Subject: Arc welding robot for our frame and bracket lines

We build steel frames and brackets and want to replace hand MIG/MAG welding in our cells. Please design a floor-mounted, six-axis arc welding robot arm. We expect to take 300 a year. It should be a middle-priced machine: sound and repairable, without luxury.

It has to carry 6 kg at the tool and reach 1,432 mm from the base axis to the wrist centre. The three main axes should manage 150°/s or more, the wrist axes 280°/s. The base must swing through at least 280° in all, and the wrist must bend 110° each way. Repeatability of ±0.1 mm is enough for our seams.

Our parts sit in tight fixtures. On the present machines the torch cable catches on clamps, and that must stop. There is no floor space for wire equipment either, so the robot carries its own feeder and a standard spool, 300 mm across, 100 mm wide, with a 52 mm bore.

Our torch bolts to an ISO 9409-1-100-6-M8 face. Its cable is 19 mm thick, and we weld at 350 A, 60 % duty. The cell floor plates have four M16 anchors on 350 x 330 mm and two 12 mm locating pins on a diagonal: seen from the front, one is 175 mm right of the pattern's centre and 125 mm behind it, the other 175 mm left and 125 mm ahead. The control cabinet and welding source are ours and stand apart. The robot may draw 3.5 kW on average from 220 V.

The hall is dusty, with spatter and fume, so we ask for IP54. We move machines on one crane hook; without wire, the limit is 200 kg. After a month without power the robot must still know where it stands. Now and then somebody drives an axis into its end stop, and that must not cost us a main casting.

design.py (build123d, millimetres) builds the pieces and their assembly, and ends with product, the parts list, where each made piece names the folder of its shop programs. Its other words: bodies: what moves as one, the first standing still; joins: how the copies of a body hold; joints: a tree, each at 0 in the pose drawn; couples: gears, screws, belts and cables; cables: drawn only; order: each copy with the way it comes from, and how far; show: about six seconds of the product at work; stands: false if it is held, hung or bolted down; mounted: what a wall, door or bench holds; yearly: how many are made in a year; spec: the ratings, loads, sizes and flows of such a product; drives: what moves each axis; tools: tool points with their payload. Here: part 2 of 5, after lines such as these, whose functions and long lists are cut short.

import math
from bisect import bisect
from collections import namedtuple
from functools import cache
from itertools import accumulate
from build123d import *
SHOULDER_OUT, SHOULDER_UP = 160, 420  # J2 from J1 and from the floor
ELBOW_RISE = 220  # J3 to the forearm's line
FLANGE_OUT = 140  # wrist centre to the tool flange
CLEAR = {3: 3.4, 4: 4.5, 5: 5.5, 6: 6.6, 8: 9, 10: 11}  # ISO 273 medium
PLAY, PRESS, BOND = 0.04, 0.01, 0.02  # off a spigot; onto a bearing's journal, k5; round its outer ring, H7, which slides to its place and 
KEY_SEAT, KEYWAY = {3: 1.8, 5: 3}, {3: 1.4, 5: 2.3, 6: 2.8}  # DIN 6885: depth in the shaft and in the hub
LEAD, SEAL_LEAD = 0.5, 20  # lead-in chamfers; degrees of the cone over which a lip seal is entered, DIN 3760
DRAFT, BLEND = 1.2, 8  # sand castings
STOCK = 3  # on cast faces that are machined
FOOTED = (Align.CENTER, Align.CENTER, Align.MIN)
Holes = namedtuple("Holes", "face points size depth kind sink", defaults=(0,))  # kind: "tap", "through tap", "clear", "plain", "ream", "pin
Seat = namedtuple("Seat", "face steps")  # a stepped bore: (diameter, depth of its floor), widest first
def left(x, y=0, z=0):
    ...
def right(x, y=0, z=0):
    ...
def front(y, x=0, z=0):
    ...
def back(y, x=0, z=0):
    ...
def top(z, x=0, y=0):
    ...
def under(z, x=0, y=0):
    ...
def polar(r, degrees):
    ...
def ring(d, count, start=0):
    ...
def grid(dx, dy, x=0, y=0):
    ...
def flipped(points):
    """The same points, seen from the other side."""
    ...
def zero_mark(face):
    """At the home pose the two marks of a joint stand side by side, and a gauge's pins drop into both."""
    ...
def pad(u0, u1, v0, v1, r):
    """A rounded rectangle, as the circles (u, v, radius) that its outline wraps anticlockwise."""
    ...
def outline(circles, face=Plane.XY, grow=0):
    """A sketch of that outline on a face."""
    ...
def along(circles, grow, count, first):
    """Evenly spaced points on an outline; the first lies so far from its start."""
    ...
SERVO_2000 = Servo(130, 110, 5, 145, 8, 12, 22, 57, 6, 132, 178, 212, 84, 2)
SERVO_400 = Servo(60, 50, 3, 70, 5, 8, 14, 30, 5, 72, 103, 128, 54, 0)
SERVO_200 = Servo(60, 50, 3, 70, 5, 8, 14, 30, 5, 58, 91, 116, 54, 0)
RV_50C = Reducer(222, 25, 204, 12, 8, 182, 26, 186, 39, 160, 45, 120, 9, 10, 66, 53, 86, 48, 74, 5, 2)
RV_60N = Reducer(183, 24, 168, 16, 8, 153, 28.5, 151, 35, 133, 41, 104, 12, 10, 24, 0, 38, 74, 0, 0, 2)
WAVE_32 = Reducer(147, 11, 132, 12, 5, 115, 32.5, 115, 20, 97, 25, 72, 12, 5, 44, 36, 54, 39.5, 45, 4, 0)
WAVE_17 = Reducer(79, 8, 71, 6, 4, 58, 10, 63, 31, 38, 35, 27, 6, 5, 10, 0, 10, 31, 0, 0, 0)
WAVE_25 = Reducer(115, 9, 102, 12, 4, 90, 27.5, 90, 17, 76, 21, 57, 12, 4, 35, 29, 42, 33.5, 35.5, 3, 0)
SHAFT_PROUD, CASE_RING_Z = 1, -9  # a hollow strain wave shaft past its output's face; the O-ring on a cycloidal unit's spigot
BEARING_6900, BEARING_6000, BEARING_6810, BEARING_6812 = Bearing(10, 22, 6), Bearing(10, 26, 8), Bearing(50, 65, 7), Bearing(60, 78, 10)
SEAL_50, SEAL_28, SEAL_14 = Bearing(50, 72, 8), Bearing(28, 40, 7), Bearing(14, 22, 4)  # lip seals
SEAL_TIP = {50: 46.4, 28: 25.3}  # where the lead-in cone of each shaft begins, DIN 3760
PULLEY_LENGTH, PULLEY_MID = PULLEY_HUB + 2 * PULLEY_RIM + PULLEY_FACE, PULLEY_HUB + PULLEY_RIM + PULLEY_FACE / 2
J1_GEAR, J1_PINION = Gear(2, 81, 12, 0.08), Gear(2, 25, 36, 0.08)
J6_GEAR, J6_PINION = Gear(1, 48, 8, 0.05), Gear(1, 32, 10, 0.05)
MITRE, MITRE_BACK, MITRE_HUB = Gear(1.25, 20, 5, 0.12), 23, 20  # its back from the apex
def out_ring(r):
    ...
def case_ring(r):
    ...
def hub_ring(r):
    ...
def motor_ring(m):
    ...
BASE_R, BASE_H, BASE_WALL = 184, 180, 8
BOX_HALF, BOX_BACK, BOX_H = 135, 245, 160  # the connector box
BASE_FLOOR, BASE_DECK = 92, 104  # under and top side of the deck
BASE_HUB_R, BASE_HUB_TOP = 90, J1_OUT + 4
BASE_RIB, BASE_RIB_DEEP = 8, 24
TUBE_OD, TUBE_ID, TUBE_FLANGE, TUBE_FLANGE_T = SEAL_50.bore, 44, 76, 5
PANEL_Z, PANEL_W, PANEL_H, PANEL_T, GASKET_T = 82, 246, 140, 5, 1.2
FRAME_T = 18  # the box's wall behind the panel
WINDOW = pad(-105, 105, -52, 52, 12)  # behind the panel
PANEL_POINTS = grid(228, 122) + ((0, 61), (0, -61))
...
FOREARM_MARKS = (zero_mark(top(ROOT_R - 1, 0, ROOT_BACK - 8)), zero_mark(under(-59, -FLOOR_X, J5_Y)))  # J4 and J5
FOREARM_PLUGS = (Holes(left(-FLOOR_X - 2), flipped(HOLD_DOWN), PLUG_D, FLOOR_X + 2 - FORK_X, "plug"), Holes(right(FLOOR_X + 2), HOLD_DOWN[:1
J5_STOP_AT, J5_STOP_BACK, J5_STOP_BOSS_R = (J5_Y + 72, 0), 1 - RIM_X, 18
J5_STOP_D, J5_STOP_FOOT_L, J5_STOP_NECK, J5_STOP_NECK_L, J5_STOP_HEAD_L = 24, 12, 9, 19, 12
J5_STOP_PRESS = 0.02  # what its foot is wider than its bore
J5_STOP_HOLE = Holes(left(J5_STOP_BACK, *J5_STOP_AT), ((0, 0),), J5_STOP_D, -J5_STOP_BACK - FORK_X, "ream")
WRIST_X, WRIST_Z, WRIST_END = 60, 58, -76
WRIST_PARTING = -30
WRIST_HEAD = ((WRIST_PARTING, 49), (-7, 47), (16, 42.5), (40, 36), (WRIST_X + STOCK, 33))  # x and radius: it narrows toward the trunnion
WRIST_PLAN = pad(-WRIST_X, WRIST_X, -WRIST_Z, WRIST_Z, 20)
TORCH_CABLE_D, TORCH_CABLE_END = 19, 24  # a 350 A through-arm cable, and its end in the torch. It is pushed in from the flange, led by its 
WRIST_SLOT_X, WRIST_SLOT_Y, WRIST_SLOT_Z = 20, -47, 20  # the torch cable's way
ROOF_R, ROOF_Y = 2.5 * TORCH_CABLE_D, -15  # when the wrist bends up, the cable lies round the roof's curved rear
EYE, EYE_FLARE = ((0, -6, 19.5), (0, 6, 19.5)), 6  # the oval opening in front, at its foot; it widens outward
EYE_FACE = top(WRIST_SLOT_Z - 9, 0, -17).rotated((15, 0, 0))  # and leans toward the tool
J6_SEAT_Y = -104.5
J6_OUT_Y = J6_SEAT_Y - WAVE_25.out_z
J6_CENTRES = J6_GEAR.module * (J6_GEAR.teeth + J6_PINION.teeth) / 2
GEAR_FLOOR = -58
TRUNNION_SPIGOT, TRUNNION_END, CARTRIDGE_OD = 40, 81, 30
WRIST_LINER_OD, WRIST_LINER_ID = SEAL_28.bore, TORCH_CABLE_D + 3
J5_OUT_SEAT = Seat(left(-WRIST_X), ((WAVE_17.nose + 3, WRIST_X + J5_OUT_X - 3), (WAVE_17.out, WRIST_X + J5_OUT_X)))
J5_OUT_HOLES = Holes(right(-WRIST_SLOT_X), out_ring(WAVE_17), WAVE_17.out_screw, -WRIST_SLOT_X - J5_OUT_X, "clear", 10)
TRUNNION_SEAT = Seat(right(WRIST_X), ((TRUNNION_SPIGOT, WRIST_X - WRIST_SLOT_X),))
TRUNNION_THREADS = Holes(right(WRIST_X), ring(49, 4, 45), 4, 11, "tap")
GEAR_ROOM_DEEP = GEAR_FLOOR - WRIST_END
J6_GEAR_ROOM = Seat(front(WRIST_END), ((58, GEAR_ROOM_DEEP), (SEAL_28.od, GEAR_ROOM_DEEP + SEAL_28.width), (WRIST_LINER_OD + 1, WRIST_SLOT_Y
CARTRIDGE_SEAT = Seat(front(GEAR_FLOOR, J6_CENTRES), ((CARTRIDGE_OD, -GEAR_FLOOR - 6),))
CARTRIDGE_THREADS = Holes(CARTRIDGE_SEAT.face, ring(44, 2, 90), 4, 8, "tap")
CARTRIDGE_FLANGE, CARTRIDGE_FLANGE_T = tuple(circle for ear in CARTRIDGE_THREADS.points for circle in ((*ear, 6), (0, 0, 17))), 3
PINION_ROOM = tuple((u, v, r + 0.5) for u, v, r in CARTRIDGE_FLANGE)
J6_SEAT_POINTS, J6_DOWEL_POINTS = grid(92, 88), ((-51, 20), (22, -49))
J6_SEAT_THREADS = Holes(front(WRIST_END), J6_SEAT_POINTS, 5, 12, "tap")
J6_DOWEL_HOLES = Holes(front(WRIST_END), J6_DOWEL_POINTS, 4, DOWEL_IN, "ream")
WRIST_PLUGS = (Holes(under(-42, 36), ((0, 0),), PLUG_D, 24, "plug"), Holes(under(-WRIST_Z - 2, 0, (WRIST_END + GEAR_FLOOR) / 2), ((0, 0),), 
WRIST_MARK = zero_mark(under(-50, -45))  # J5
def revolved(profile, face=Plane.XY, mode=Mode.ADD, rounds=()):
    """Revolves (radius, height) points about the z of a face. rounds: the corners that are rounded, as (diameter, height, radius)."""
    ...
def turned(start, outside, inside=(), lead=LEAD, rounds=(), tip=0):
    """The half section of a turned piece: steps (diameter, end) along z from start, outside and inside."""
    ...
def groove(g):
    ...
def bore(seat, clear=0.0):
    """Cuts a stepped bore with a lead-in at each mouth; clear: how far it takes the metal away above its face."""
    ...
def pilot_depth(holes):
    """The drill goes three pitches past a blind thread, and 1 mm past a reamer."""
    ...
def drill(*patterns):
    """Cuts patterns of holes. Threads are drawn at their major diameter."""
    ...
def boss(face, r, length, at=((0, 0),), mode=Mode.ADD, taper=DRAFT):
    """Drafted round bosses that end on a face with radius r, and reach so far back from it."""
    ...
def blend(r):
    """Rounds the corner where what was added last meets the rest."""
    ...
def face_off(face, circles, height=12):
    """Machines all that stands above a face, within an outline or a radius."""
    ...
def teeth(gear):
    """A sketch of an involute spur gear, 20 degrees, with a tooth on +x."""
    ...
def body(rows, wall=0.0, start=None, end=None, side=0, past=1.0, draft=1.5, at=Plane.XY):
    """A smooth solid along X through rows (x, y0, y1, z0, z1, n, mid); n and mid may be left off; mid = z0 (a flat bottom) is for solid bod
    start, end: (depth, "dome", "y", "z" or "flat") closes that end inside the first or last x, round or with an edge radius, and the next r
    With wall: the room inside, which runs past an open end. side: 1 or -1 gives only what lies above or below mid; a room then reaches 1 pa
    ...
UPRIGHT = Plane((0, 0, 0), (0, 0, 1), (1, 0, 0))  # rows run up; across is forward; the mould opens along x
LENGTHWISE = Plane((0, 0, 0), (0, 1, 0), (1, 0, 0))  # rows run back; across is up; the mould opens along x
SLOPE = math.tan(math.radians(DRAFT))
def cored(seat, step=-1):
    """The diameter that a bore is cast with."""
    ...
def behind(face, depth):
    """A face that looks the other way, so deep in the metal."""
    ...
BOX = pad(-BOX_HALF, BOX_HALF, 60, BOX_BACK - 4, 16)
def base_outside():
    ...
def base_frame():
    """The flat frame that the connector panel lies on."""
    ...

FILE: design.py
@cache
def base_room():
    inner = BASE_R - BASE_WALL
    with BuildPart() as room:
        revolved([(0, -30), (inner + 1, -30), (inner - 2, BASE_FLOOR - 5), (inner - 9, BASE_FLOOR + 2), (BASE_HUB_R, BASE_FLOOR + 2), (BASE_HUB_R - 6, BASE_FLOOR - STOCK), (0, BASE_FLOOR - STOCK)], Plane.XY.rotated((0, 0, 90)))
        with BuildPart() as box:
            extrude(outline(BOX, top(-30), -BASE_WALL), amount=BOX_H - BASE_WALL + 30, taper=DRAFT)
            with Locations((0, 0, BASE_FLOOR - 8)):
                Cylinder(BASE_R - 2, BASE_H, align=FOOTED, mode=Mode.SUBTRACT)  # the tub's wall
            extrude(outline(pad(-BOX_HALF, BOX_HALF, -PANEL_H / 2, PANEL_H / 2, 2), back(BOX_BACK, 0, PANEL_Z)), amount=-FRAME_T, mode=Mode.SUBTRACT)  # inside, the frame runs from wall to wall
        with Locations((0, 0, BASE_FLOOR + 4)), PolarLocations((BASE_HUB_R + inner) / 2 + 2, 6):
            Box(inner - BASE_HUB_R + 16, BASE_RIB, BASE_RIB_DEEP, align=(Align.CENTER, Align.CENTER, Align.MAX), mode=Mode.SUBTRACT)
        for posts in (SADDLE_THREADS, BASE_EARTH_THREAD):
            boss(posts.face.offset(STOCK), POST_R, BASE_DECK - POST_Z, posts.points, Mode.SUBTRACT)
        for port in BASE_PORTS:
            boss(behind(port.face, PORT_DEEP), PORT_BOSS_R, PORT_DEEP - 4, mode=Mode.SUBTRACT)
        extrude(outline(WINDOW, back(BOX_BACK + 10, 0, PANEL_Z)), amount=-32)
        boss(STOP_HOLE.face, STOP_FOOT / 2 + STOP_WALL - 1, BOX_H - 2 - STOP_HOLE.face.origin.Z, mode=Mode.SUBTRACT)  # round the stop's socket, against the tub's wall
        Cylinder(cored(J1_OUT_SEAT) / 2, BASE_HUB_TOP + 10, align=FOOTED)
    return room.part


def make_base():
    with BuildPart() as base:
        add([base_outside(), base_frame()])
        add(base_room(), mode=Mode.SUBTRACT)
        for face, r in ((under(0), 300), (top(BASE_H), BASE_R + 1), (top(BASE_HUB_TOP), BASE_HUB_R + 10), (under(BASE_FLOOR), BASE_HUB_R - 14), (STOP_SOCKET.face, J1_STOP.well / 2 + 3.5)):
            face_off(face, r)
        for posts in (SADDLE_THREADS, BASE_EARTH_THREAD):
            boss(posts.face.offset(STOCK), POST_R + 1, STOCK, posts.points, Mode.SUBTRACT)
        with Locations(ANCHOR_SEAT), Locations(*ANCHORS.points):
            Cylinder(ANCHOR_SEAT_R, 3, align=FOOTED, mode=Mode.SUBTRACT)
        for seat in (J1_OUT_SEAT, TUBE_SEAL_SEAT, STOP_SOCKET):
            bore(seat)
        drill(ANCHORS, JACKS, FOOT_DOWELS, J1_OUT_HOLES, TUBE_THREADS, PANEL_THREADS, STOP_HOLE, SADDLE_THREADS, BASE_EARTH_THREAD, GREASE_THREADS, GREASE_WAYS, BASE_MARK, *BASE_PORTS)
    return base.part


def turret_drum(inset, rear, low):
    """The drum under its stepped deck, which falls to both sides by the draft."""
    high, (y0, y1) = FRONT_DECK - inset, DECK_STEP
    with BuildPart() as drum:
        with BuildSketch(Plane.YZ):
            with BuildLine():
                Polyline((y0, high), (-200, high), (-200, low - 10), (200, low - 10), (200, rear), (y1, rear))
                Spline((y0, high), (y1, rear), tangents=((1, 0), (1, 0)))
            make_face()
        extrude(amount=200, both=True, dir=(1, 0, -SLOPE))
        with Locations((0, 0, low)):
            Cylinder(TURRET_R - inset, 200, rotation=(0, 0, 180), align=FOOTED, mode=Mode.INTERSECT)
        fillet([e for e in drum.edges() if e.bounding_box().min.Z > low + 1 and math.hypot((e @ 0.5).X, (e @ 0.5).Y) > TURRET_R - inset - 0.1], TURRET_EDGE - inset / 2)
        split(bisect_by=Plane.YZ)
        mirror(about=Plane.YZ)
        extrude(outline(pad(-100, 0, -100, 0, RELIEF_R), Plane(RELIEF_AT).rotated((-RELIEF_LEAN, 0, 0)), inset), amount=80, both=True, mode=Mode.SUBTRACT)
        blend(3)
    return drum.part


def barrel(r, end, y=0, z=0):
    """A joint's barrel from the arm's side to the motor's face, with its stock and draft."""
    with BuildPart() as part:
        with BuildSketch(Plane((0, y, z), (1, 0, 0), (0, 0, 1))) as half:
            Polygon((BARREL_END - STOCK, 0), (end + STOCK, 0), (end + STOCK, r + 1.4), (0, r + 2), (BARREL_END - STOCK, r - 0.2), align=None)
            fillet(half.vertices().group_by(Axis.X)[-1].sort_by(Axis.Y)[-1], 12)
        revolve(axis=Axis((0, y, z), (1, 0, 0)))
    return part.part


def barrel_room(seat, motor, threads, r, land):
    """What is cored out of a barrel: its bores less their stock, a grease room of radius r that begins so far behind the reducer's flange, and a print at each end."""
    (wide, seat_at), (body, _) = seat.steps
    wall = (motor.face.origin - seat.face.origin).length - MOTOR_WALL
    with BuildPart() as room:
        revolved([(0, 30), (wide / 2 - STOCK, 30), (wide / 2 - STOCK, STOCK - seat_at), (body / 2 - STOCK, STOCK - seat_at), (body / 2 - STOCK, -seat_at - land), (r, -seat_at - land - 6), (r, 5 - wall), (r - 5, -wall),
                  (motor.steps[0][0] / 2 - STOCK, -wall), (motor.steps[0][0] / 2 - STOCK, -wall - MOTOR_WALL - 30), (0, -wall - MOTOR_WALL - 30)], seat.face)
        boss(seat.face.offset(BLIND_BOSS - wall), threads.size + 1, BLIND_BOSS + 1, threads.points, Mode.SUBTRACT)
    return room.part


def shoulder_room():
    return barrel_room(J2_CASE_SEAT, J2_MOTOR_SEAT, J2_MOTOR_THREADS, J2_BARREL_R - 9, RV_60N.depth + 4)


def elbow_barrel_room():
    return barrel_room(J3_CASE_SEAT, J3_MOTOR_SEAT, J3_MOTOR_THREADS, J3_BARREL_R - 9, 18)


@cache
def turret_outside():
    j2 = right(0, -SHOULDER_OUT, SHOULDER_UP)
    with BuildPart() as turret:
        with BuildPart() as cowl:  # the barrel runs on round the motor, and ends obliquely
            revolved([(0, 0), (J2_BARREL_R + 2, 0), (J2_BARREL_R - 1.5, 170), (0, 170)], j2)
            split(bisect_by=Plane((COWL_X, -SHOULDER_OUT, SHOULDER_UP), z_dir=(-1, *COWL_SLANT)))
            fillet(cowl.faces().filter_by(GeomType.PLANE).sort_by(Axis.X)[-1].edges(), 5)
        boss(left(BARREL_END - STOCK, -SHOULDER_OUT, SHOULDER_UP), J2_BARREL_R + 2 + (BARREL_END - STOCK) * SLOPE, STOCK - BARREL_END)
        add(body(TURRET_NECK, at=UPRIGHT))
        blend(BLEND)
        revolved([(0, J2_MOTOR_X + STOCK), (SCOOP_R - 2, J2_MOTOR_X + STOCK), (SCOOP_R, J2_MOTOR_X + STOCK + 2), (SCOOP_R + 3.5, 200), (0, 200)], j2, Mode.SUBTRACT)
        with Locations(j2):
            Cone(SCOOP_R - 2, SCOOP_R - 3, J2_MOTOR_X + STOCK - 0.5, align=FOOTED)
        add(turret_drum(0, DECK + STOCK + 2, TURRET_Z))
        blend(3)
        for turn in J2_LUG_TURNS:
            extrude(outline(tuple((*polar(r, turn), J2_LUG_R) for r in (J2_BARREL_R - 4, J2_LUG_TIP)), j2, (-BARREL_END - 2) * SLOPE), amount=BARREL_END + 2, taper=DRAFT)
        with BuildPart() as lug:
            for inner, low, r in ((TURRET_R - 17, TURRET_Z + 1, 8), (LUG_IN, LUG_LOW, 6)):
                extrude(outline(pad(-LUG_OUT, -inner, low, LUG_TOP, r), Plane.YZ), amount=LUG_HALF, both=True, taper=3)
            fillet([e for e in lug.edges() if abs(e.center().X) > LUG_HALF - 0.1], 4)
        for y, z in SPOOL_POINTS:
            boss(right(SPOOL_X + STOCK, y, z), SPOOL_BOSS_R, SPOOL_X + STOCK + 18 - math.sqrt(TURRET_R**2 - (y + SPOOL_BOSS_R) ** 2) - 12)
            blend(3)
    return turret.part


@cache
def turret_hub():
    """The boss that holds the J1 reducer and its gears, with its webs."""
    with BuildPart() as hub:
        with Locations((0, 0, J1_SEAT_Z - STOCK)):
            Cylinder(J1_BOSS_R, RV_50C.depth + 6, align=FOOTED)
        with Locations((0, 0, J1_SEAT_Z)):
            Cylinder(GEAR_ROOM_R + TURRET_WALL, DECK - 4 - J1_SEAT_Z, align=FOOTED)
        with Locations((*J1_MOTOR, PINION_FLOOR - 8)):
            Cylinder(PINION_ROOM_R + TURRET_WALL, DECK - PINION_FLOOR + 3, align=FOOTED)
        with BuildSketch(right(-WEB_X), right(WEB_X)):
            Polygon(*WEB, align=None)
        extrude(amount=WEB_T / 2, both=True)
        blend(WEB_BLEND)
    return hub.part


@cache
def turret_room():
    with BuildPart() as room:
        add(turret_drum(TURRET_WALL, DECK - PLAIN_DECK_T + 1, J1_SEAT_Z - 30))
        add(turret_hub(), mode=Mode.SUBTRACT)
        fillet(room.edges(Select.NEW).filter_by(Axis.Z), WEB_BLEND)  # where the webs meet the drum
        add(body(TURRET_NECK_ROOM, at=UPRIGHT))
        with Locations(right(-50, -SHOULDER_OUT, SHOULDER_UP)):
            Cylinder(J2_BARREL_R - 2, 300, mode=Mode.SUBTRACT)
        with Locations((*J1_MOTOR, DECK - DECK_T)):
            Box(SERVO_2000.frame, SERVO_2000.frame, 20, align=FOOTED, mode=Mode.SUBTRACT)
        add(turret_hub(), mode=Mode.SUBTRACT)
        for y, z in SPOOL_POINTS:
            boss(right(SPOOL_X, y, z), SPOOL_BOSS_R - 4, 28, mode=Mode.SUBTRACT)
        with Locations((0, 0, J1_SEAT_Z - 20)):
            Cylinder(GEAR_ROOM_R, DECK - DECK_T - J1_SEAT_Z + 20, align=FOOTED)
        with Locations((*J1_MOTOR, PINION_FLOOR)):
            Cylinder(PINION_ROOM_R, DECK - DECK_T - PINION_FLOOR, align=FOOTED)
        boss(under(DECK - DECK_T - BLIND_BOSS, *J1_MOTOR), SERVO_2000.screw + 1, BLIND_BOSS + 1, J1_MOTOR_THREADS.points[:2], Mode.SUBTRACT)  # over the gear
        boss(J1_SEAL_SEAT.face.offset(STOCK), J1_BEARING_BOSS_R, DECK - DECK_T - J1_BEARING_Z + STOCK + 1, mode=Mode.SUBTRACT, taper=10)
        for seat in (J1_MOTOR_SEAT, J1_SEAL_SEAT):
            with Locations((seat.face.origin.X, seat.face.origin.Y, J1_BEARING_Z - 2 * STOCK)):
                Cylinder(cored(seat) / 2, DECK + DECK_T + 2 - J1_BEARING_Z + 2 * STOCK, align=FOOTED)
    return room.part


def make_turret():
    with BuildPart() as turret:
        add([turret_outside(), turret_hub()])
        add([turret_room(), shoulder_room()], mode=Mode.SUBTRACT)
        face_off(top(DECK), DECK_FLAT)
        face_off(J1_CASE_SEAT.face, J1_BOSS_R + 2)
        face_off(J1_SEAL_SEAT.face, J1_BEARING_BOSS_R + 2, STOCK + 1)
        face_off(J2_CASE_SEAT.face, J2_BARREL_R + 2)
        face_off(J2_MOTOR_SEAT.face, SCOOP_R - 3, STOCK + 0.5)
        for y, z in SPOOL_POINTS:
            face_off(right(SPOOL_X, y, z), SPOOL_BOSS_R + 2)
        for seat in (J1_CASE_SEAT, J1_MOTOR_SEAT, J1_SEAL_SEAT, J2_CASE_SEAT, J2_MOTOR_SEAT):
            bore(seat)
        groove(J1_MOTOR_GROOVE)
        groove(J2_MOTOR_GROOVE)
        drill(J1_CASE_THREADS, J1_MOTOR_THREADS, J2_CASE_THREADS, J2_MOTOR_THREADS, SPOOL_THREADS, HOOD_THREADS, DECK_CLAMP_THREADS, BRACE_THREADS, *TURRET_PLUGS, *TURRET_MARKS)
    return turret.part


CLAMP_PAD_H = 15  # from a pad's root in the wall to its face
CLAMP_PADS = tuple(pad(f - CLAMP_SPAN / 2 - 9, f + CLAMP_SPAN / 2 + 9, z - CLAMP_W / 2 - 1, z + CLAMP_W / 2 + 1, 8) for f, z in CLAMP_AT)


@cache
def arm_outside():
    with BuildPart() as arm:
        add(body(ARM_ROWS, at=UPRIGHT, **ARM_ENDS))
        for z, _, r, _ in ARM_HUBS:
            boss(right(ARM_BOSS_X + STOCK, 0, z), r - 2, 22)
            blend(3)
            boss(left(ARM_CAP_X - STOCK, 0, z), r, 22)
            blend(4)
        for clamp in CLAMP_PADS:
            extrude(outline(clamp, left(ARM_CAP_X + CLAMP_PAD_H)), amount=CLAMP_PAD_H + STOCK, taper=DRAFT)
        boss(J2_STOP_SOCKET.face.offset(STOCK), J2_STOP.well / 2 + 4, 12)
        for z, *_ in ARM_HUBS:
            boss(left(PLUG_WELL_X, 0, z), PLUG_WELL_R, 14, mode=Mode.SUBTRACT, taper=5)
        with BuildPart() as stop:
            extrude(outline(J3_STOP, right(J3_STOP_ROOT), (BUFFER_X - J3_STOP_ROOT) * SLOPE), amount=J3_STOP_X - J3_STOP_ROOT, taper=DRAFT)
            fillet(stop.faces().sort_by(Axis.X)[-1].edges(), 3)
        blend(J3_STOP_BLEND)
    return arm.part


@cache
def arm_room():
    with BuildPart() as room:
        add(body(ARM_ROWS, ARM_WALL, at=UPRIGHT, **ARM_ENDS))
        for z, _, r, window in ARM_HUBS:
            boss(left(ARM_SEAT_X - STOCK, 0, z), r - 14, 20, mode=Mode.SUBTRACT, taper=35)  # under the ring of screws
            boss(right(ARM_CAP_X + 16, 0, z), r - 1, 16, mode=Mode.SUBTRACT)  # under the cap
            with Locations(left(ARM_MID, 0, z)):
                Cylinder(window / 2, 75, align=FOOTED)
        boss(right(ARM_CAP_X + 18), 7, 14, flipped(CLAMP_THREADS.points), Mode.SUBTRACT)
        well, foot = J2_STOP.well / 2 + ARM_WALL - 1, STOP_FOOT / 2 + STOP_WALL - 2
        revolved([(0, -4), (well, -4), (well, -J2_STOP.sunk - 4), (foot, -J2_STOP.sunk - 16), (foot, ARM_OUT - OUT_X + 2), (0, ARM_OUT - OUT_X + 2)], J2_STOP_SOCKET.face, Mode.SUBTRACT)  # the stop's socket runs from wall to wall
        for mark in ARM_MARKS:
            boss(behind(mark.face, ARM_WALL + 5), 7, 9, mode=Mode.SUBTRACT)
        boss(behind(GAUGE_THREAD.face, pilot_depth(GAUGE_THREAD) + 6), 8, 13, mode=Mode.SUBTRACT)
    return room.part


def make_lower_arm():
    with BuildPart() as arm:
        add(arm_outside())
        add(arm_room(), mode=Mode.SUBTRACT)
        for z, _, r, window in ARM_HUBS:
            face_off(right(ARM_BOSS_X, 0, z), r + 1)
            revolved([(PLUG_BOSS_R, 0), (window / 2 - 3, 0), (window / 2 - 3, STOCK + 1), (PLUG_BOSS_R, STOCK + 1)], left(ARM_SEAT_X, 0, z), Mode.SUBTRACT)
            face_off(left(ARM_CAP_X, 0, z), r + 2)
        for clamp in CLAMP_PADS:
            face_off(left(ARM_CAP_X), tuple((u, v, r + 2) for u, v, r in clamp))
        face_off(J2_STOP_SOCKET.face, J2_STOP.well / 2 + 6)
        for seat in (*ARM_OUT_SEATS, J2_STOP_SOCKET):
            bore(seat)
        drill(*ARM_OUT_HOLES, *ARM_CAP_THREADS, *ARM_PLUGS, CLAMP_THREADS, J2_STOP_HOLE, *J3_STOP_THREADS, *ARM_MARKS, GAUGE_THREAD)
    return arm.part


def egg(inset, back_to):
    """The housing round the J4 shaft and its motor; its front falls back toward the motor."""
    with BuildPart() as part:
        extrude(outline(EGG, front(back_to, 0, ELBOW_RISE), -inset), amount=220)
        split(bisect_by=Plane((0, LOBE_FRONT - 12 + inset, 0), z_dir=(-0.08, 1, 0)))
        fillet(part.faces().sort_by(Axis.Y)[0].edges(), 22 - inset)
    return part.part


@cache
def elbow_outside():
    with BuildPart() as elbow:
        add(egg(0, J4_BACK + STOCK))
        with BuildSketch(top(ELBOW_RISE)) as nose:
            Polygon((0, J4_NOSE - STOCK), (J4_R - 2, J4_NOSE - STOCK), (J4_R, -135), (J4_R - 8, -96), (0, -96), align=None)
            fillet(nose.vertices().sort_by(Axis.X)[-1], 60)
            fillet(nose.vertices().group_by(Axis.Y)[0].sort_by(Axis.X)[-1], 6)
        revolve(axis=Axis((0, 0, ELBOW_RISE), (0, 1, 0)))
        blend(BLEND)
        add(body(ELBOW_NECK, at=UPRIGHT))
        blend(BLEND)
        add(barrel(J3_BARREL_R, J3_MOTOR_X))
        blend(BLEND)
        extrude(outline(J3_LUG, left(-60)), amount=-60 - J3_LUG_X, taper=DRAFT)
        extrude(outline(NECK_RIB, right(0)), amount=NECK_RIB_X, taper=DRAFT)
        extrude(outline(CABLE_PAD, left(0), 2), amount=STOCK - CABLE_PAD_X, taper=DRAFT)
        extrude(outline(GUIDE_PAD, left(-40), 1), amount=STOCK - CABLE_PAD_X - 40, taper=DRAFT)
        boss(EYE_THREAD.face.offset(STOCK), EYE_BOSS_R, 20)
        blend(3)
        fillet(elbow.faces().sort_by(Axis.Z)[-1].edges(), 2 * STOCK)  # facing leaves a blunt edge
        extrude(outline(pad(40, FEEDER_PAD_Y + STOCK + 1, 2, 74, 8), right(0)), amount=-72, taper=DRAFT)
    return elbow.part

@cache
def elbow_room():
    with BuildPart() as room:
        add(egg(ELBOW_WALL, J4_BACK - 16))
        add(body(ELBOW_NECK_ROOM, at=UPRIGHT))
        extrude(outline(LEAD_SLOT, front(LEAD_SLOT_Y + ELBOW_WALL), ELBOW_WALL), amount=70, mode=Mode.SUBTRACT)  # the walls of the slot
        extrude(outline(LEAD_SLOT, front(LEAD_SLOT_Y)), amount=60)
        with Locations(right(-40)):
            Cylinder(J3_BARREL_R - 1.5, 200, mode=Mode.SUBTRACT)
        extrude(outline(EGG, front(J4_BACK + 30, 0, ELBOW_RISE), -ELBOW_WALL - 2), amount=50)
        boss(front(J4_BACK - 18, 0, ELBOW_RISE), 6.5, 60, flipped(PLATE_POINTS + PLATE_DOWEL_HOLES.points), Mode.SUBTRACT, 0.1)  # bosses of the rear screws and dowels
        revolved([(0, 30), (WAVE_32.od / 2 - 2, 30), (WAVE_32.od / 2 - 2, J4_NOSE - J4_SEAT_Y + STOCK), (WAVE_32.body / 2 - STOCK, J4_NOSE - J4_SEAT_Y + STOCK), (WAVE_32.body / 2 - STOCK, -36), (WAVE_32.body / 2 + 4, -38), (WAVE_32.body / 2 + 4, -60), (0, -60)], J4_CASE_SEAT.face)
        extrude(outline(CABLE_WINDOW, left(-40)), amount=80)
        boss(behind(EYE_THREAD.face, pilot_depth(EYE_THREAD) + 7), EYE_THREAD.size, 22, mode=Mode.SUBTRACT, taper=20)
    return room.part


def make_elbow_housing():
    with BuildPart() as elbow:
        add(elbow_outside())
        add([elbow_room(), elbow_barrel_room()], mode=Mode.SUBTRACT)
        face_off(J3_CASE_SEAT.face, J3_BARREL_R + 2)
        face_off(J3_MOTOR_SEAT.face, 58, 20)
        face_off(J4_CASE_SEAT.face, J4_R + 2)
        face_off(PLATE_THREADS.face, tuple((-u, v, r + 1) for u, v, r in EGG))
        face_off(left(CABLE_PAD_X), tuple((u, v, r + 3) for u, v, r in CABLE_PAD), 6)
        face_off(GUIDE_THREADS.face, tuple((u, v, r + 3) for u, v, r in GUIDE_PAD), 6)
        face_off(EYE_THREAD.face, EYE_BOSS_R + 2)
        face_off(FEEDER_THREADS.face, pad(-10, 84, -10, 86, 10))
        for seat in (J3_CASE_SEAT, J3_MOTOR_SEAT, J4_CASE_SEAT):
            bore(seat)
        groove(J3_MOTOR_GROOVE)
        drill(J3_CASE_THREADS, J3_MOTOR_THREADS, J4_CASE_THREADS, TOOLING_HOLES, PLATE_THREADS, PLATE_DOWEL_HOLES, CABLE_BOX_THREADS, LEAD_CLAMP_THREADS, GUIDE_THREADS, EYE_THREAD, ELBOW_EARTH_THREAD, FEEDER_THREADS, ELBOW_PLUG, LEAD_HOLE, *ELBOW_MARKS)
    return elbow.part


@cache
def forearm_outside():
    with BuildPart() as forearm:
        extrude(outline(SIDE, Plane.YZ, RIM_X * SLOPE), amount=RIM_X + STOCK, both=True, taper=DRAFT)
        add(body(CHIN, at=LENGTHWISE))
        blend(BLEND)
        revolved([(0, STOCK), (ROOT_R - 1, STOCK), (ROOT_R - 1, -20), (ROOT_R - 8, -30), (0, -30)], back(ROOT_BACK))
        with BuildPart(mode=Mode.PRIVATE) as pocket:  # the belt room, with a boss for each cover screw
            extrude(outline(SIDE, right(FLOOR_X + 2), -RIM_W - 1), amount=20, taper=-DRAFT)
            boss(right(RIM_X + 20), 5.5, 32, COVER_POINTS, Mode.SUBTRACT)
            boss(right(EAR_X + STOCK, J5_Y), EAR_R, 12, mode=Mode.SUBTRACT)
        add([pocket.part, mirror(pocket.part, Plane.YZ, mode=Mode.PRIVATE)], mode=Mode.SUBTRACT)
        boss(J5_STOP_HOLE.face, J5_STOP_BOSS_R, 12)
    return forearm.part


@cache
def forearm_room():
    with BuildPart() as room:
        with BuildPart():  # between the sides, under the bridge
            extrude(outline(SIDE, Plane.YZ, -BRIDGE_T), amount=FORK_X, both=True)
        with BuildSketch(top(-110)) as plan:  # open below
            with Locations((0, SLOT_END)):
                Rectangle(2 * FORK_X, 520, align=(Align.CENTER, Align.MAX))
            fillet(plan.vertices().group_by(Axis.Y)[-1], SLOT_R)
        extrude(amount=140)
        with BuildSketch(top(0)) as fork:  # open above, ahead of the bridge
            with Locations((0, BRIDGE_END)):
                Rectangle(2 * FORK_X, 266, align=(Align.CENTER, Align.MAX))
            fillet(fork.vertices().group_by(Axis.Y)[-1], 30)
        extrude(amount=130)
        revolved([(0, 0), (56, 0), (65, 9), (62, 40), (62, 92), (0, 92)], front(ROOT_FRONT - STOCK))  # the way to the ring of screws
        with Locations(back(ROOT_FRONT - 20)):
            Cylinder(cored(ROOT_SEAT) / 2, 70, align=FOOTED)
        for seat in (J5_CASE_SEAT, J5_BEARING_SEAT):
            with Locations(seat.face):
                Cylinder(cored(seat) / 2, 40)
        for face in MOTOR_FACE.values():
            extrude(outline(MOTOR_WINDOW, face, -STOCK), amount=12, both=True)
    return room.part


def make_forearm():
    with BuildPart() as forearm:
        add(forearm_outside())
        add(forearm_room(), mode=Mode.SUBTRACT)
        face_off(back(ROOT_BACK), ROOT_R + 2)
        face_off(front(ROOT_FRONT), 43, 5)
        for side in (right(RIM_X), left(-RIM_X)):
            face_off(side, 900)
        face_off(J5_CASE_SEAT.face, EAR_R + 1)
        face_off(J5_BEARING_SEAT.face, EAR_R + 1)
        for face in MOTOR_FACE.values():
            face_off(face, MOTOR_PAD)
            extrude(outline(MOTOR_WINDOW, face), amount=-8, mode=Mode.SUBTRACT)
        for seat in (ROOT_SEAT, J5_CASE_SEAT, J5_BEARING_SEAT):
            bore(seat)
        drill(ROOT_HOLES, J5_CASE_THREADS, J5_STOP_HOLE, *COVER_THREADS, *MOTOR_PLATE_THREADS.values(), *FOREARM_PLUGS, *FOREARM_MARKS)
    return forearm.part


Shell = namedtuple("Shell", "circles height edge screws wall draft blended", defaults=(False,))  # blended: the inside corners at its notches are round
NOTCH_BLEND, NOTCH_FLOOR_BLEND = 2, 1.2  # where a notch's back meets wall and roof; round the screw's seat
COVER_STOCK = 1.6
COVER_RIM, COVER_SHELL = right(RIM_X - COVER_STOCK), Shell(SIDE, COVER_X - RIM_X + COVER_STOCK, COVER_EDGE, COVER_POINTS, COVER_WALL, 3)
COVER_HOLES = Holes(right(RIM_X + COVER_LUG + COVER_STOCK), COVER_POINTS, 4, COVER_LUG + COVER_STOCK, "clear", COVER_STOCK)


def shell_body(shell, inset, notch_from):
    """A cover's skin, or its room so far inside it, with the rim on z = 0: drafted, with rounded edges and a notch for each screw."""
    edge = along(shell.circles, 0, 400, 0)
    with BuildPart(mode=Mode.PRIVATE) as part:
        extrude(outline(shell.circles, grow=-inset), amount=shell.height - inset, taper=shell.draft)
        fillet(part.faces().sort_by(Axis.Z)[-1].edges(), shell.edge - inset)
        for u, v in shell.screws:
            out = (Vector(min(edge, key=lambda e: math.dist(e, (u, v)))) - (u, v)).normalized() * 18
            with BuildPart(mode=Mode.SUBTRACT) as notch:
                extrude(outline(((u, v, COVER_NOTCH / 2), (u + out.X, v + out.Y, COVER_NOTCH / 2)), top(notch_from), inset), amount=shell.height, taper=-DRAFT)
                if shell.blended and not inset:
                    fillet(notch.faces().sort_by(Axis.Z)[0].edges(), NOTCH_FLOOR_BLEND)
            if shell.blended and inset:
                fillet([e for e in part.edges(Select.NEW) if e.center().Z > 0.1], NOTCH_BLEND)
    return part.part


def shell_room(shell):
    return shell_body(shell, shell.wall, 0)


def cover_skin():
    return shell_body(COVER_SHELL, 0, COVER_LUG + 2 * COVER_STOCK)


@cache
def make_right_cover():
    with BuildPart() as cover:
        with Locations(COVER_RIM):
            add(cover_skin())
            add(shell_room(COVER_SHELL), mode=Mode.SUBTRACT)
        face_off(left(RIM_X), 900)
        drill(COVER_HOLES)
    return cover.part


def make_left_cover():
    with BuildPart() as cover:
        add(mirror(make_right_cover(), Plane.YZ, mode=Mode.PRIVATE))
    return cover.part


@cache
def wrist_outside():
    def side(x, r):
        return outline(((0, 0, r), (WRIST_END - 8, 0, WRIST_Z + 2 - abs(x - WRIST_PARTING) * SLOPE)), right(x))

    with BuildPart() as wrist:
        loft([side(x, r) for x, r in WRIST_HEAD])
        extrude(side(*WRIST_HEAD[0]), amount=-WRIST_X - STOCK - WRIST_PARTING, taper=DRAFT)
        extrude(outline(pad(-WRIST_X - STOCK - 0.5, WRIST_X + STOCK + 0.5, -WRIST_Z - 3, WRIST_Z + 3, 24), front(60)), amount=60 - WRIST_END + STOCK, mode=Mode.INTERSECT)
    return wrist.part


@cache
def wrist_room():
    with BuildPart() as room:
        extrude(outline(pad(-WRIST_SLOT_X, WRIST_SLOT_X, WRIST_SLOT_Y, 75, 8), top(WRIST_SLOT_Z)), amount=-100)
        with BuildSketch(right(0)):  # over the roof's curved rear
            with Locations((ROOF_Y, WRIST_SLOT_Z - 1)):
                Rectangle(80, 3 * TORCH_CABLE_D - WRIST_SLOT_Z, align=Align.MIN)
            with Locations((ROOF_Y, 3 * TORCH_CABLE_D)):
                Circle(ROOF_R, mode=Mode.SUBTRACT)
        extrude(amount=WRIST_SLOT_X, both=True)
        extrude(outline(EYE, EYE_FACE), amount=60, taper=-EYE_FLARE)
        with Locations(front(GEAR_FLOOR - STOCK)):
            Cylinder(cored(J6_GEAR_ROOM, 0) / 2, 30, align=FOOTED)
    return room.part


def make_wrist_body():
    with BuildPart() as wrist:
        add(wrist_outside())
        add(wrist_room(), mode=Mode.SUBTRACT)
        for face in (right(WRIST_X), left(-WRIST_X), front(WRIST_END)):
            face_off(face, 150)
        face_off(CARTRIDGE_SEAT.face, PINION_ROOM, GEAR_ROOM_DEEP)
        for seat in (J5_OUT_SEAT, TRUNNION_SEAT, J6_GEAR_ROOM, CARTRIDGE_SEAT):
            bore(seat)
        drill(J5_OUT_HOLES, TRUNNION_THREADS, J6_SEAT_THREADS, J6_DOWEL_HOLES, CARTRIDGE_THREADS, *WRIST_PLUGS, WRIST_MARK)
    return wrist.part


# ================================================================ turned pieces, along z: outside and inside as steps (diameter, end)
Turned = namedtuple("Turned", "start outside inside", defaults=((),))
J1_TUBE = Turned(-TUBE_FLANGE_T, ((TUBE_FLANGE, 0), (TUBE_OD - PLAY, DECK + 3 - BASE_FLOOR)), ((TUBE_ID, DECK + 3 - BASE_FLOOR),))
J1_TUBE_HOLES = Holes(under(-TUBE_FLANGE_T), TUBE_THREADS.points, 4, TUBE_FLANGE_T, "clear")
J1_TUBE_EDGES = dict(lead=0.3, rounds=((TUBE_ID, -TUBE_FLANGE_T, 4),), tip=SEAL_TIP[TUBE_OD])  # a rounded mouth for the harness, and a cone for the lip seal
BUSH_GAP, BUSH_H = J1_TUBE.outside[-1][1] + BASE_FLOOR - DECK + 1, 11  # it turns with the turret, and carries the leads over the tube's rim
J1_BUSH = Turned(-5, ((DECK_WAY + 0.1, 0), (60, BUSH_H)), ((TUBE_OD + 0.8, BUSH_GAP), (TUBE_ID, BUSH_H)))
J1_BUSH_EDGES = dict(lead=0.3, rounds=((TUBE_ID, BUSH_H, 6),))
J1_JOURNAL = J1_BEARING_Z - J1_SEAT_Z - RV_50C.hub_z  # the centre gear runs in the reducer's bearing below, and in one in the turret above
J1_GEAR_END = J1_JOURNAL + BEARING_6812.width
J1_GEAR_BLANK = Turned(-4, ((RV_50C.hub + 12, 0), (J1_GEAR.module * (J1_GEAR.teeth + 2), J1_GEAR.width), (64, J1_JOURNAL), (BEARING_6812.bore + PRESS, J1_GEAR_END)), ((RV_50C.hub, 0), (RV_50C.bore, J1_GEAR_END)))
J1_GEAR_HOLES = Holes(top(J1_GEAR.width), hub_ring(RV_50C), RV_50C.hub_screw, J1_GEAR.width, "clear")
STOP_THREAD = Holes(under(-STOP_FOOT_L), ((0, 0),), 8, 18, "tap")
SHOULDER = SERVO_2000.spigot_h + 2  # of the motor's shaft
PINION_END = SERVO_2000.shaft_l + 0.5
J1_PINION_BLANK = Turned(SHOULDER, ((36, PINION_END - J1_PINION.width), (J1_PINION.module * (J1_PINION.teeth + 2), PINION_END)), ((SERVO_2000.shaft, PINION_END),))
END_WASHER = Turned(0, ((32, 3),), ((CLEAR[6], 3),))
ADAPTER_D, ADAPTER_T, ADAPTER_WEB, PLATE_T = 72, 12, 6, 10
J4_ADAPTER = Turned(-3, ((ADAPTER_D - PLAY, ADAPTER_T),), ((WAVE_32.hub, 0), (WAVE_32.bore, ADAPTER_WEB), (WAVE_32.hub, ADAPTER_T)))
J4_ADAPTER_HOLES = Holes(top(ADAPTER_WEB), hub_ring(WAVE_32), WAVE_32.hub_screw, ADAPTER_WEB, "clear")
J4_ADAPTER_THREADS = Holes(top(ADAPTER_T), ring(63, 6, 30), 4, 8, "tap")
J4_HUB_Y = J4_SEAT_Y + WAVE_32.hub_z + ADAPTER_T
J4_JOURNAL, J4_PULLEY_BORE = J4_BACK - J4_HUB_Y, 46
J4_SHAFT_END = J4_JOURNAL + PLATE_T + PULLEY_LENGTH + 1
Key = namedtuple("Key", "size length shaft middle")  # DIN 6885 A, on the +x side of a shaft; the hub's set screw bears on it
J4_KEY = Key(5, 16, J4_PULLEY_BORE, J4_JOURNAL + PLATE_T + 9.5)  # a small key, as the shaft is hollow
J4_SHAFT = Turned(-3, ((78, 6), (53, J4_JOURNAL), (BEARING_6810.bore + PRESS, J4_JOURNAL + PLATE_T + 0.5), (J4_PULLEY_BORE - PLAY, J4_SHAFT_END)), ((ADAPTER_D, 0), (WAVE_32.bore, J4_SHAFT_END)))
J4_SHAFT_HOLES = Holes(top(6), J4_ADAPTER_THREADS.points, J4_ADAPTER_THREADS.size, 6, "clear")
BELT_GUARD_Z, BELT_GUARD_T = 25, 3  # over the J4 plate
LINER_END = J4_BACK + PLATE_T + BELT_GUARD_Z + BELT_GUARD_T + 1 - LINER_Y
J4_LINER = Turned(-LINER_FLANGE_T, ((LINER_FLANGE - 0.1, 0), (LINER_OD, LINER_END)), ((LINER_ID, LINER_END),))
# The tool flange is ISO 9409-1-100-6-M8: 125 outside, a 63 H7 recess, and six M8 and an 8 H7 pin hole on 100.
FLANGE_D, FLANGE_T, TOOL_SPIGOT, TOOL_RECESS, TOOL_PCD = 125, FLANGE_OUT + J6_OUT_Y, 63, 6, 100
WRIST_LINER_FLANGE, WRIST_LINER_FLANGE_T = 36, 2.5
WRIST_LINER_SUNK = TOOL_RECESS + WRIST_LINER_FLANGE_T
WRIST_LINER_END = WRIST_SLOT_Y + FLANGE_OUT - WRIST_LINER_SUNK
J6_LINER = Turned(-WRIST_LINER_FLANGE_T, ((WRIST_LINER_FLANGE - 0.2, 0), (WRIST_LINER_OD - PLAY, WRIST_LINER_END)), ((WRIST_LINER_ID, WRIST_LINER_END),))
J6_LINER_EDGES = dict(lead=0.3, tip=SEAL_TIP[WRIST_LINER_OD])
SUPPORT_X, SHIM_T, SHOULDER_D = 64, 0.5, 13  # the J5 support bearing; DIN 988 shims; shoulders and spacers of the small bearings
CROSS_SPACER, PINION_SPACER = 8, 25  # between the inner rings of each pair
CROSS_BEARINGS = tuple(J6_CENTRES + MITRE_BACK + 1.5 + k * (BEARING_6000.width + CROSS_SPACER) for k in (0, 1))  # x of their inner sides
NOSE_END = CROSS_BEARINGS[1] + BEARING_6000.width  # the trunnion carries the outer one close up to the belt
CROSS_SEAL_BACK = CROSS_BEARINGS[0] + BEARING_6000.width + 1 + SEAL_14.width  # between the two a lip seal runs on their spacer, and keeps the grease from the belt
BELT_X = NOSE_END + SHIM_T + PULLEY_LENGTH - PULLEY_MID
TRUNNION = Turned(WRIST_X - 5, ((TRUNNION_SPIGOT - PLAY, WRIST_X), (65, SUPPORT_X), (BEARING_6812.bore + PRESS, TRUNNION_END), (34, NOSE_END)),
                  ((30, CROSS_BEARINGS[0]), (BEARING_6000.od + BOND, CROSS_BEARINGS[0] + BEARING_6000.width), (SEAL_14.od, CROSS_SEAL_BACK), (18, CROSS_SEAL_BACK + 1.5), (SEAL_14.od, CROSS_BEARINGS[1]), (BEARING_6000.od + BOND, NOSE_END)))
TRUNNION_HOLES = Holes(top(TRUNNION_END), TRUNNION_THREADS.points, 4, TRUNNION_END - WRIST_X, "clear")
JOURNAL, SLIP = BEARING_6900.bore + PRESS, BEARING_6900.bore - PLAY / 2
MITRE_SCREW, SHAFT_TIP = MITRE_BACK - 3.8, 11  # from the apex
MITRE_KEY = Key(3, 10, BEARING_6900.bore, (SHAFT_TIP + MITRE_BACK) / 2)
CROSS_END = NOSE_END + SHIM_T + PULLEY_LENGTH
CROSS_SHAFT = Turned(J6_CENTRES + SHAFT_TIP, ((SLIP, J6_CENTRES + MITRE_BACK), (SHOULDER_D, CROSS_BEARINGS[0]), (JOURNAL, NOSE_END), (SLIP, CROSS_END)))
CROSS_KEYS = (MITRE_KEY._replace(middle=J6_CENTRES + MITRE_KEY.middle), Key(3, 16, BEARING_6000.bore, CROSS_END - 9))
J5_KEY = Key(3, 16, WAVE_17.shaft, 9 - WAVE_17.hub_z)
CARTRIDGE_TOP, PINION_TOP = MITRE_BACK + SHIM_T, 62  # along the wrist from J5; the shim behind the mitre is picked for the backlash
PINION_BEARINGS = (CARTRIDGE_TOP, CARTRIDGE_TOP + BEARING_6900.width + PINION_SPACER)
PINION_SHOULDER, CARTRIDGE_END = PINION_BEARINGS[1] + BEARING_6900.width, CARTRIDGE_FLANGE_T - GEAR_FLOOR
CARTRIDGE = Turned(CARTRIDGE_TOP, ((CARTRIDGE_OD - PLAY, -GEAR_FLOOR), (58, CARTRIDGE_END)), ((BEARING_6900.od + BOND, CARTRIDGE_TOP + BEARING_6900.width), (19, PINION_BEARINGS[1]), (BEARING_6900.od + BOND, CARTRIDGE_END)))
CARTRIDGE_HOLES = Holes(top(CARTRIDGE_END), CARTRIDGE_THREADS.points, CARTRIDGE_THREADS.size, CARTRIDGE_FLANGE_T, "clear")
PINION_SHAFT = Turned(SHAFT_TIP, ((SLIP, CARTRIDGE_TOP), (JOURNAL, PINION_SHOULDER), (SHOULDER_D, PINION_TOP), (J6_PINION.module * (J6_PINION.teeth + 2), PINION_TOP + J6_PINION.width)))
J6_GEAR_BLANK = Turned(-3, ((45, 0), (J6_GEAR.module * (J6_GEAR.teeth + 2), J6_GEAR.width)), ((WAVE_25.hub, 0), (WAVE_25.bore, J6_GEAR.width)))
J6_GEAR_HOLES = Holes(top(J6_GEAR.width), hub_ring(WAVE_25), WAVE_25.hub_screw, J6_GEAR.width, "clear")
TOOL_FLANGE = Turned(-3, ((FLANGE_D, FLANGE_T),), ((WAVE_25.out, 0), (WAVE_25.shaft + 3, SHAFT_PROUD + 0.5), (WRIST_LINER_OD, FLANGE_T - WRIST_LINER_SUNK), (WRIST_LINER_FLANGE, FLANGE_T - TOOL_RECESS), (TOOL_SPIGOT, FLANGE_T)))
FLANGE_HOLES = Holes(top(FLANGE_T), out_ring(WAVE_25), WAVE_25.out_screw, FLANGE_T, "clear", TOOL_RECESS + WAVE_25.out_screw)
TOOL_THREADS = Holes(top(FLANGE_T), ring(TOOL_PCD, 6), 8, FLANGE_T + 3, "through tap")
TOOL_DOWEL_L, TOOL_DOWEL_HOLE = 14, Holes(top(FLANGE_T), (polar(TOOL_PCD / 2, 90),), 8, 9, "ream")
FLANGE_MARK = zero_mark(front(-FLANGE_D / 2, 0, FLANGE_T / 2))  # J6


def key_outline(key, face, play=0):
    return outline(tuple((0, key.middle + way * (key.length - key.size) / 2, (key.size - play) / 2) for way in (-1, 1)), face)


def key_floor(key):
    return right(key.shaft / 2 - KEY_SEAT[key.size])


def key_seat(key):
    extrude(key_outline(key, key_floor(key)), amount=key.size, mode=Mode.SUBTRACT)


def tooth_gaps(gear, z):
    """What the hob takes away."""
    with BuildPart(mode=Mode.PRIVATE) as gaps:
        with Locations((0, 0, z)):
            Cylinder(gear.module * gear.teeth, gear.width, align=FOOTED)
        extrude(Pos(0, 0, z) * teeth(gear), amount=gear.width, dir=(0, 0, 1), mode=Mode.SUBTRACT)
    return gaps.part


def keyway(d, key, z0, z1):
    with Locations((0, 0, z0)):
        Box(d / 2 + KEYWAY[key], key, z1 - z0, align=(Align.MIN, Align.CENTER, Align.MIN), mode=Mode.SUBTRACT)


def make_j1_cable_tube():
    with BuildPart() as tube:
        revolved(turned(*J1_TUBE, **J1_TUBE_EDGES), rounds=J1_TUBE_EDGES["rounds"])
        drill(J1_TUBE_HOLES)
    return tube.part


def make_j1_bush():
    with BuildPart() as bush:
        revolved(turned(*J1_BUSH, **J1_BUSH_EDGES), rounds=J1_BUSH_EDGES["rounds"])
    return bush.part


def make_j1_gear():
    with BuildPart() as gear:
        revolved(turned(*J1_GEAR_BLANK))
        add(tooth_gaps(J1_GEAR, 0), mode=Mode.SUBTRACT)
        drill(J1_GEAR_HOLES)
    return gear.part


def make_j1_pinion():
    with BuildPart() as pinion:
        revolved(turned(*J1_PINION_BLANK))
        add(tooth_gaps(J1_PINION, PINION_END - J1_PINION.width), mode=Mode.SUBTRACT)
        keyway(SERVO_2000.shaft, SERVO_2000.key, SHOULDER, PINION_END)
    return pinion.part


def make_end_washer():
    with BuildPart() as washer:
        revolved(turned(*END_WASHER, lead=0.3))
    return washer.part


def stop_profile(stop):
    return Turned(-STOP_FOOT_L, ((STOP_FOOT - PLAY, 0), (stop.neck, stop.free)))


def stop_root(stop):
    return ((stop.neck, 0, STOP_ROOT),)


def stop_post(stop):
    with BuildPart() as post:
        revolved(turned(*stop_profile(stop)), rounds=stop_root(stop))
        drill(STOP_THREAD)
    return post.part


def make_j1_stop():
    return stop_post(J1_STOP)


def make_j2_stop():
    return stop_post(J2_STOP)


def make_j5_stop():
    """A screw in its foot draws it into its bore."""
    with BuildPart() as post:
        revolved(turned(-J5_STOP_FOOT_L, ((J5_STOP_D + J5_STOP_PRESS, 0), (J5_STOP_NECK, J5_STOP_NECK_L), (J5_STOP_D, J5_STOP_NECK_L + J5_STOP_HEAD_L))), rounds=((J5_STOP_NECK, 0, STOP_ROOT), (J5_STOP_NECK, J5_STOP_NECK_L, STOP_ROOT)))
        drill(Holes(under(-J5_STOP_FOOT_L), ((0, 0),), 6, 7, "tap"))
    return post.part


def make_j4_adapter():
    with BuildPart() as adapter:
        revolved(turned(*J4_ADAPTER))
        drill(J4_ADAPTER_HOLES, J4_ADAPTER_THREADS)
    return adapter.part


def make_j4_shaft():
    with BuildPart() as shaft:
        revolved(turned(*J4_SHAFT))
        key_seat(J4_KEY)
        drill(J4_SHAFT_HOLES)
    return shaft.part


def make_j4_liner():
    with BuildPart() as liner:
        revolved(turned(*J4_LINER))
    return liner.part


def make_j6_liner():
    with BuildPart() as liner:
        revolved(turned(*J6_LINER, **J6_LINER_EDGES))
    return liner.part


def make_trunnion():
    with BuildPart() as trunnion:
        revolved(turned(*TRUNNION))
        drill(TRUNNION_HOLES)
    return trunnion.part


def make_cross_shaft():
    with BuildPart() as shaft:
        revolved(turned(*CROSS_SHAFT, lead=0.3))
        for key in CROSS_KEYS:
            key_seat(key)
    return shaft.part


def make_cartridge():
    with BuildPart() as cartridge:
        revolved(turned(*CARTRIDGE))
        extrude(outline(CARTRIDGE_FLANGE), amount=CARTRIDGE_END + 1, mode=Mode.INTERSECT)
        drill(CARTRIDGE_HOLES)
    return cartridge.part


def make_pinion_shaft():
    with BuildPart() as shaft:
        revolved(turned(*PINION_SHAFT, lead=0.3))
        add(tooth_gaps(J6_PINION, PINION_TOP), mode=Mode.SUBTRACT)
        key_seat(MITRE_KEY)
    return shaft.part


def make_j6_gear():
    with BuildPart() as gear:
        revolved(turned(*J6_GEAR_BLANK, lead=0.3))
        add(tooth_gaps(J6_GEAR, 0), mode=Mode.SUBTRACT)
        drill(J6_GEAR_HOLES)
    return gear.part


def make_tool_flange():
    with BuildPart() as flange:
        revolved(turned(*TOOL_FLANGE))
        drill(FLANGE_HOLES, TOOL_THREADS, TOOL_DOWEL_HOLE, FLANGE_MARK)
    return flange.part


# ================================================================ milled plates, lying on z = 0
DOWEL_DEEP, DOWEL_SLIDE = DOWEL_L - DOWEL_IN + 0.5, 2  # a dowel's hole; what its slot is longer than wide


def hole_and_slot(dowels):
    """Under a plate: a reamed hole for the first of two dowels, and for the second a slot that points at it, so that their distance may vary."""
    first, second = ((u, -v) for u, v in dowels.points)
    half = (Vector(second) - first).normalized() * DOWEL_SLIDE / 2
    return Holes(under(0), (first,), dowels.size, DOWEL_DEEP, "ream"), tuple((second[0] + way * half.X, second[1] + way * half.Y, dowels.size / 2) for way in (-1, 1))


SEAT_T = WRIST_END - J6_SEAT_Y
J6_CASE_SEAT = Seat(top(SEAT_T), ((WAVE_25.body, SEAT_T),))
J6_CASE_THREADS = Holes(top(SEAT_T), case_ring(WAVE_25), WAVE_25.screw, 10, "tap")
J6_SEAT_HOLES = Holes(top(SEAT_T), J6_SEAT_POINTS, 5, SEAT_T, "clear", 8.5)
J6_SEAT_DOWEL, J6_SEAT_DOWEL_SLOT = hole_and_slot(J6_DOWEL_HOLES)
SEAT_MARK = zero_mark(front(-WRIST_Z, 0, SEAT_T / 2))  # J6
PLATE_OUTLINE = tuple((-u, v, r) for u, v, r in EGG)  # seen from behind
PLATE_MOTOR = Plane((-J4_MOTOR[0], J4_MOTOR[1], PLATE_T), (*polar(1, 180 - LOBE_TURN), 0), (0, 0, 1))  # x points away from the shaft

J4_BEARING_SEAT = Seat(under(0), ((BEARING_6810.od + BOND, BEARING_6810.width + 0.5), (60, PLATE_T)))
PLATE_HOLES = Holes(top(PLATE_T), PLATE_POINTS, 5, PLATE_T, "clear", 5.5)
PLATE_DOWEL, PLATE_DOWEL_SLOT = hole_and_slot(PLATE_DOWEL_HOLES)
LEAD_WAYS = Holes(top(PLATE_T), (polar(58, -22), polar(60, -93)), 24, PLATE_T, "plain")  # for the wrist's and the feeder's leads
J4_COVER_POINTS = tuple(polar(J4_R - 11, a) for a in (-48, 30, 100)) + flipped((J4_MOTOR[0] + u, J4_MOTOR[1] + v) for u, v in (polar(LOBE_R - 8, LOBE_TURN + a) for a in (68, -68)))
J4_COVER_THREADS = Holes(top(PLATE_T), J4_COVER_POINTS, 4, PLATE_T, "through tap")
BELT_GUARD_POINTS = (polar(56, 60), polar(58, 140), polar(73, 242))
BELT_GUARD_THREADS = Holes(top(PLATE_T), BELT_GUARD_POINTS, 4, PLATE_T, "through tap")
CLIP_TURN = 47  # on the plate's rim, for the welding cable's clip
CLIP_THREAD = Holes(Plane((*polar(EGG[0][2], CLIP_TURN), PLATE_T / 2), (*polar(1, CLIP_TURN - 90), 0), (*polar(1, CLIP_TURN), 0)), ((0, 0),), 5, 10, "tap")
MOTOR_THREADS = Holes(top(MOTOR_PLATE_T), motor_ring(SERVO_200), SERVO_200.screw, MOTOR_PLATE_T, "through tap")
MOTOR_PLATE_SEAT = Seat(under(0), ((SERVO_200.spigot, MOTOR_PLATE_T),))


def slot(u, v, d):
    """A slot along u that lets a motor slide, to tension its belt."""
    return ((u - SLIDE / 2, v, d / 2), (u + SLIDE / 2, v, d / 2))


J4_MOTOR_TURN = 45  # so that no screw lies under the belt
J4_MOTOR_SLOTS = (slot(0, 0, SERVO_400.spigot + 0.5), *(slot(u, v, CLEAR[SERVO_400.screw]) for u, v in ring(SERVO_400.pcd, 4, 45 + J4_MOTOR_TURN)))
PLATE_SLOTS = tuple(slot(u, v, CLEAR[4]) for u, v in MOTOR_PLATE_SLOTS)


def make_j6_seat():
    with BuildPart() as seat:
        extrude(outline(WRIST_PLAN), amount=SEAT_T)
        chamfer(seat.faces().sort_by(Axis.Z)[-1].edges(), LEAD)
        bore(J6_CASE_SEAT)
        extrude(outline(J6_SEAT_DOWEL_SLOT, J6_SEAT_DOWEL.face), amount=-DOWEL_DEEP, mode=Mode.SUBTRACT)
        drill(J6_CASE_THREADS, J6_SEAT_HOLES, J6_SEAT_DOWEL, SEAT_MARK)
    return seat.part


def make_j4_plate():
    with BuildPart() as plate:
        extrude(outline(PLATE_OUTLINE), amount=PLATE_T)
        bore(J4_BEARING_SEAT)
        for shape in J4_MOTOR_SLOTS:
            extrude(outline(shape, PLATE_MOTOR), amount=-PLATE_T, mode=Mode.SUBTRACT)
        extrude(outline(PLATE_DOWEL_SLOT, PLATE_DOWEL.face), amount=-DOWEL_DEEP, mode=Mode.SUBTRACT)
        drill(PLATE_HOLES, PLATE_DOWEL, LEAD_WAYS, J4_COVER_THREADS, BELT_GUARD_THREADS, CLIP_THREAD)
    return plate.part


def make_motor_plate():
    with BuildPart() as plate:
        extrude(outline(MOTOR_PLATE), amount=MOTOR_PLATE_T)
        bore(MOTOR_PLATE_SEAT)
        for shape in PLATE_SLOTS:
            extrude(outline(shape), amount=MOTOR_PLATE_T, mode=Mode.SUBTRACT)
        drill(MOTOR_THREADS)
    return plate.part


# ================================================================ sheet metal and plastic sheet
Socket = namedtuple("Socket", "at d flange pitch key")  # key: where its keying rib lies, in degrees
POWER, SIGNAL = Socket((-62, -22), 40, 54, 42, 90), Socket((2, -22), 32, 44, 34, 200)  # motors and brakes; encoders. Neither takes the other's plug
WELD_AT, WELD_D, GAS_AT, GAS_D, EARTH_AT = (58, -22), 24, (92, -32), 12, (92, -2)
BOARD_AT, BOARD_SIZE, BOARD_T, BOARD_POINTS, STANDOFF = (-58, 29), (84, 36), 1.6, grid(76, 28), (4.2, 12)
BOARD_PLUGS = ((30, 0), (-20, 0))  # from the battery; to the encoders
BATTERY_AT, BATTERY_SIZE, BATTERY_POINTS = (52, 30), (58, 34, 18), ((-35, 0), (35, 0))
HATCH, HATCH_WINDOW, HATCH_POINTS = pad(-50, 50, -28, 28, 5), pad(-42, 42, -19, 19, 4), grid(88, 46)  # the battery comes out on its hatch
BATTERY_WINDOW = tuple((BATTERY_AT[0] + u, BATTERY_AT[1] + v, r) for u, v, r in HATCH_WINDOW)
HATCH_THREADS = Holes(top(PANEL_T, *BATTERY_AT), HATCH_POINTS, 4, PANEL_T, "through tap")
PANEL_OUTLINE = pad(-PANEL_W / 2, PANEL_W / 2, -PANEL_H / 2, PANEL_H / 2, 8)
PANEL_CUTS = (*((p, CLEAR[5]) for p in PANEL_POINTS), *((s.at, s.d + 0.5) for s in (POWER, SIGNAL)), (WELD_AT, WELD_D + 0.5), (GAS_AT, GAS_D + 0.5))
SOCKET_THREADS = Holes(top(PANEL_T), tuple(p for s in (POWER, SIGNAL) for p in grid(s.pitch, s.pitch, *s.at)), 4, PANEL_T, "through tap")
EARTH_THREAD = Holes(top(PANEL_T), (EARTH_AT,), 5, PANEL_T, "through tap")
BATTERY_THREADS = Holes(top(PANEL_T), BATTERY_POINTS, 3, PANEL_T, "through tap")
STANDOFF_HOLES = Holes(top(PANEL_T), tuple((BOARD_AT[0] + u, BOARD_AT[1] + v) for u, v in BOARD_POINTS), STANDOFF[0], PANEL_T, "plain")
SPOOL_AT, SPOOL_T, SPOOL_BOLT, SPOOL_COLLAR = (175, 445), 6, 12, 40
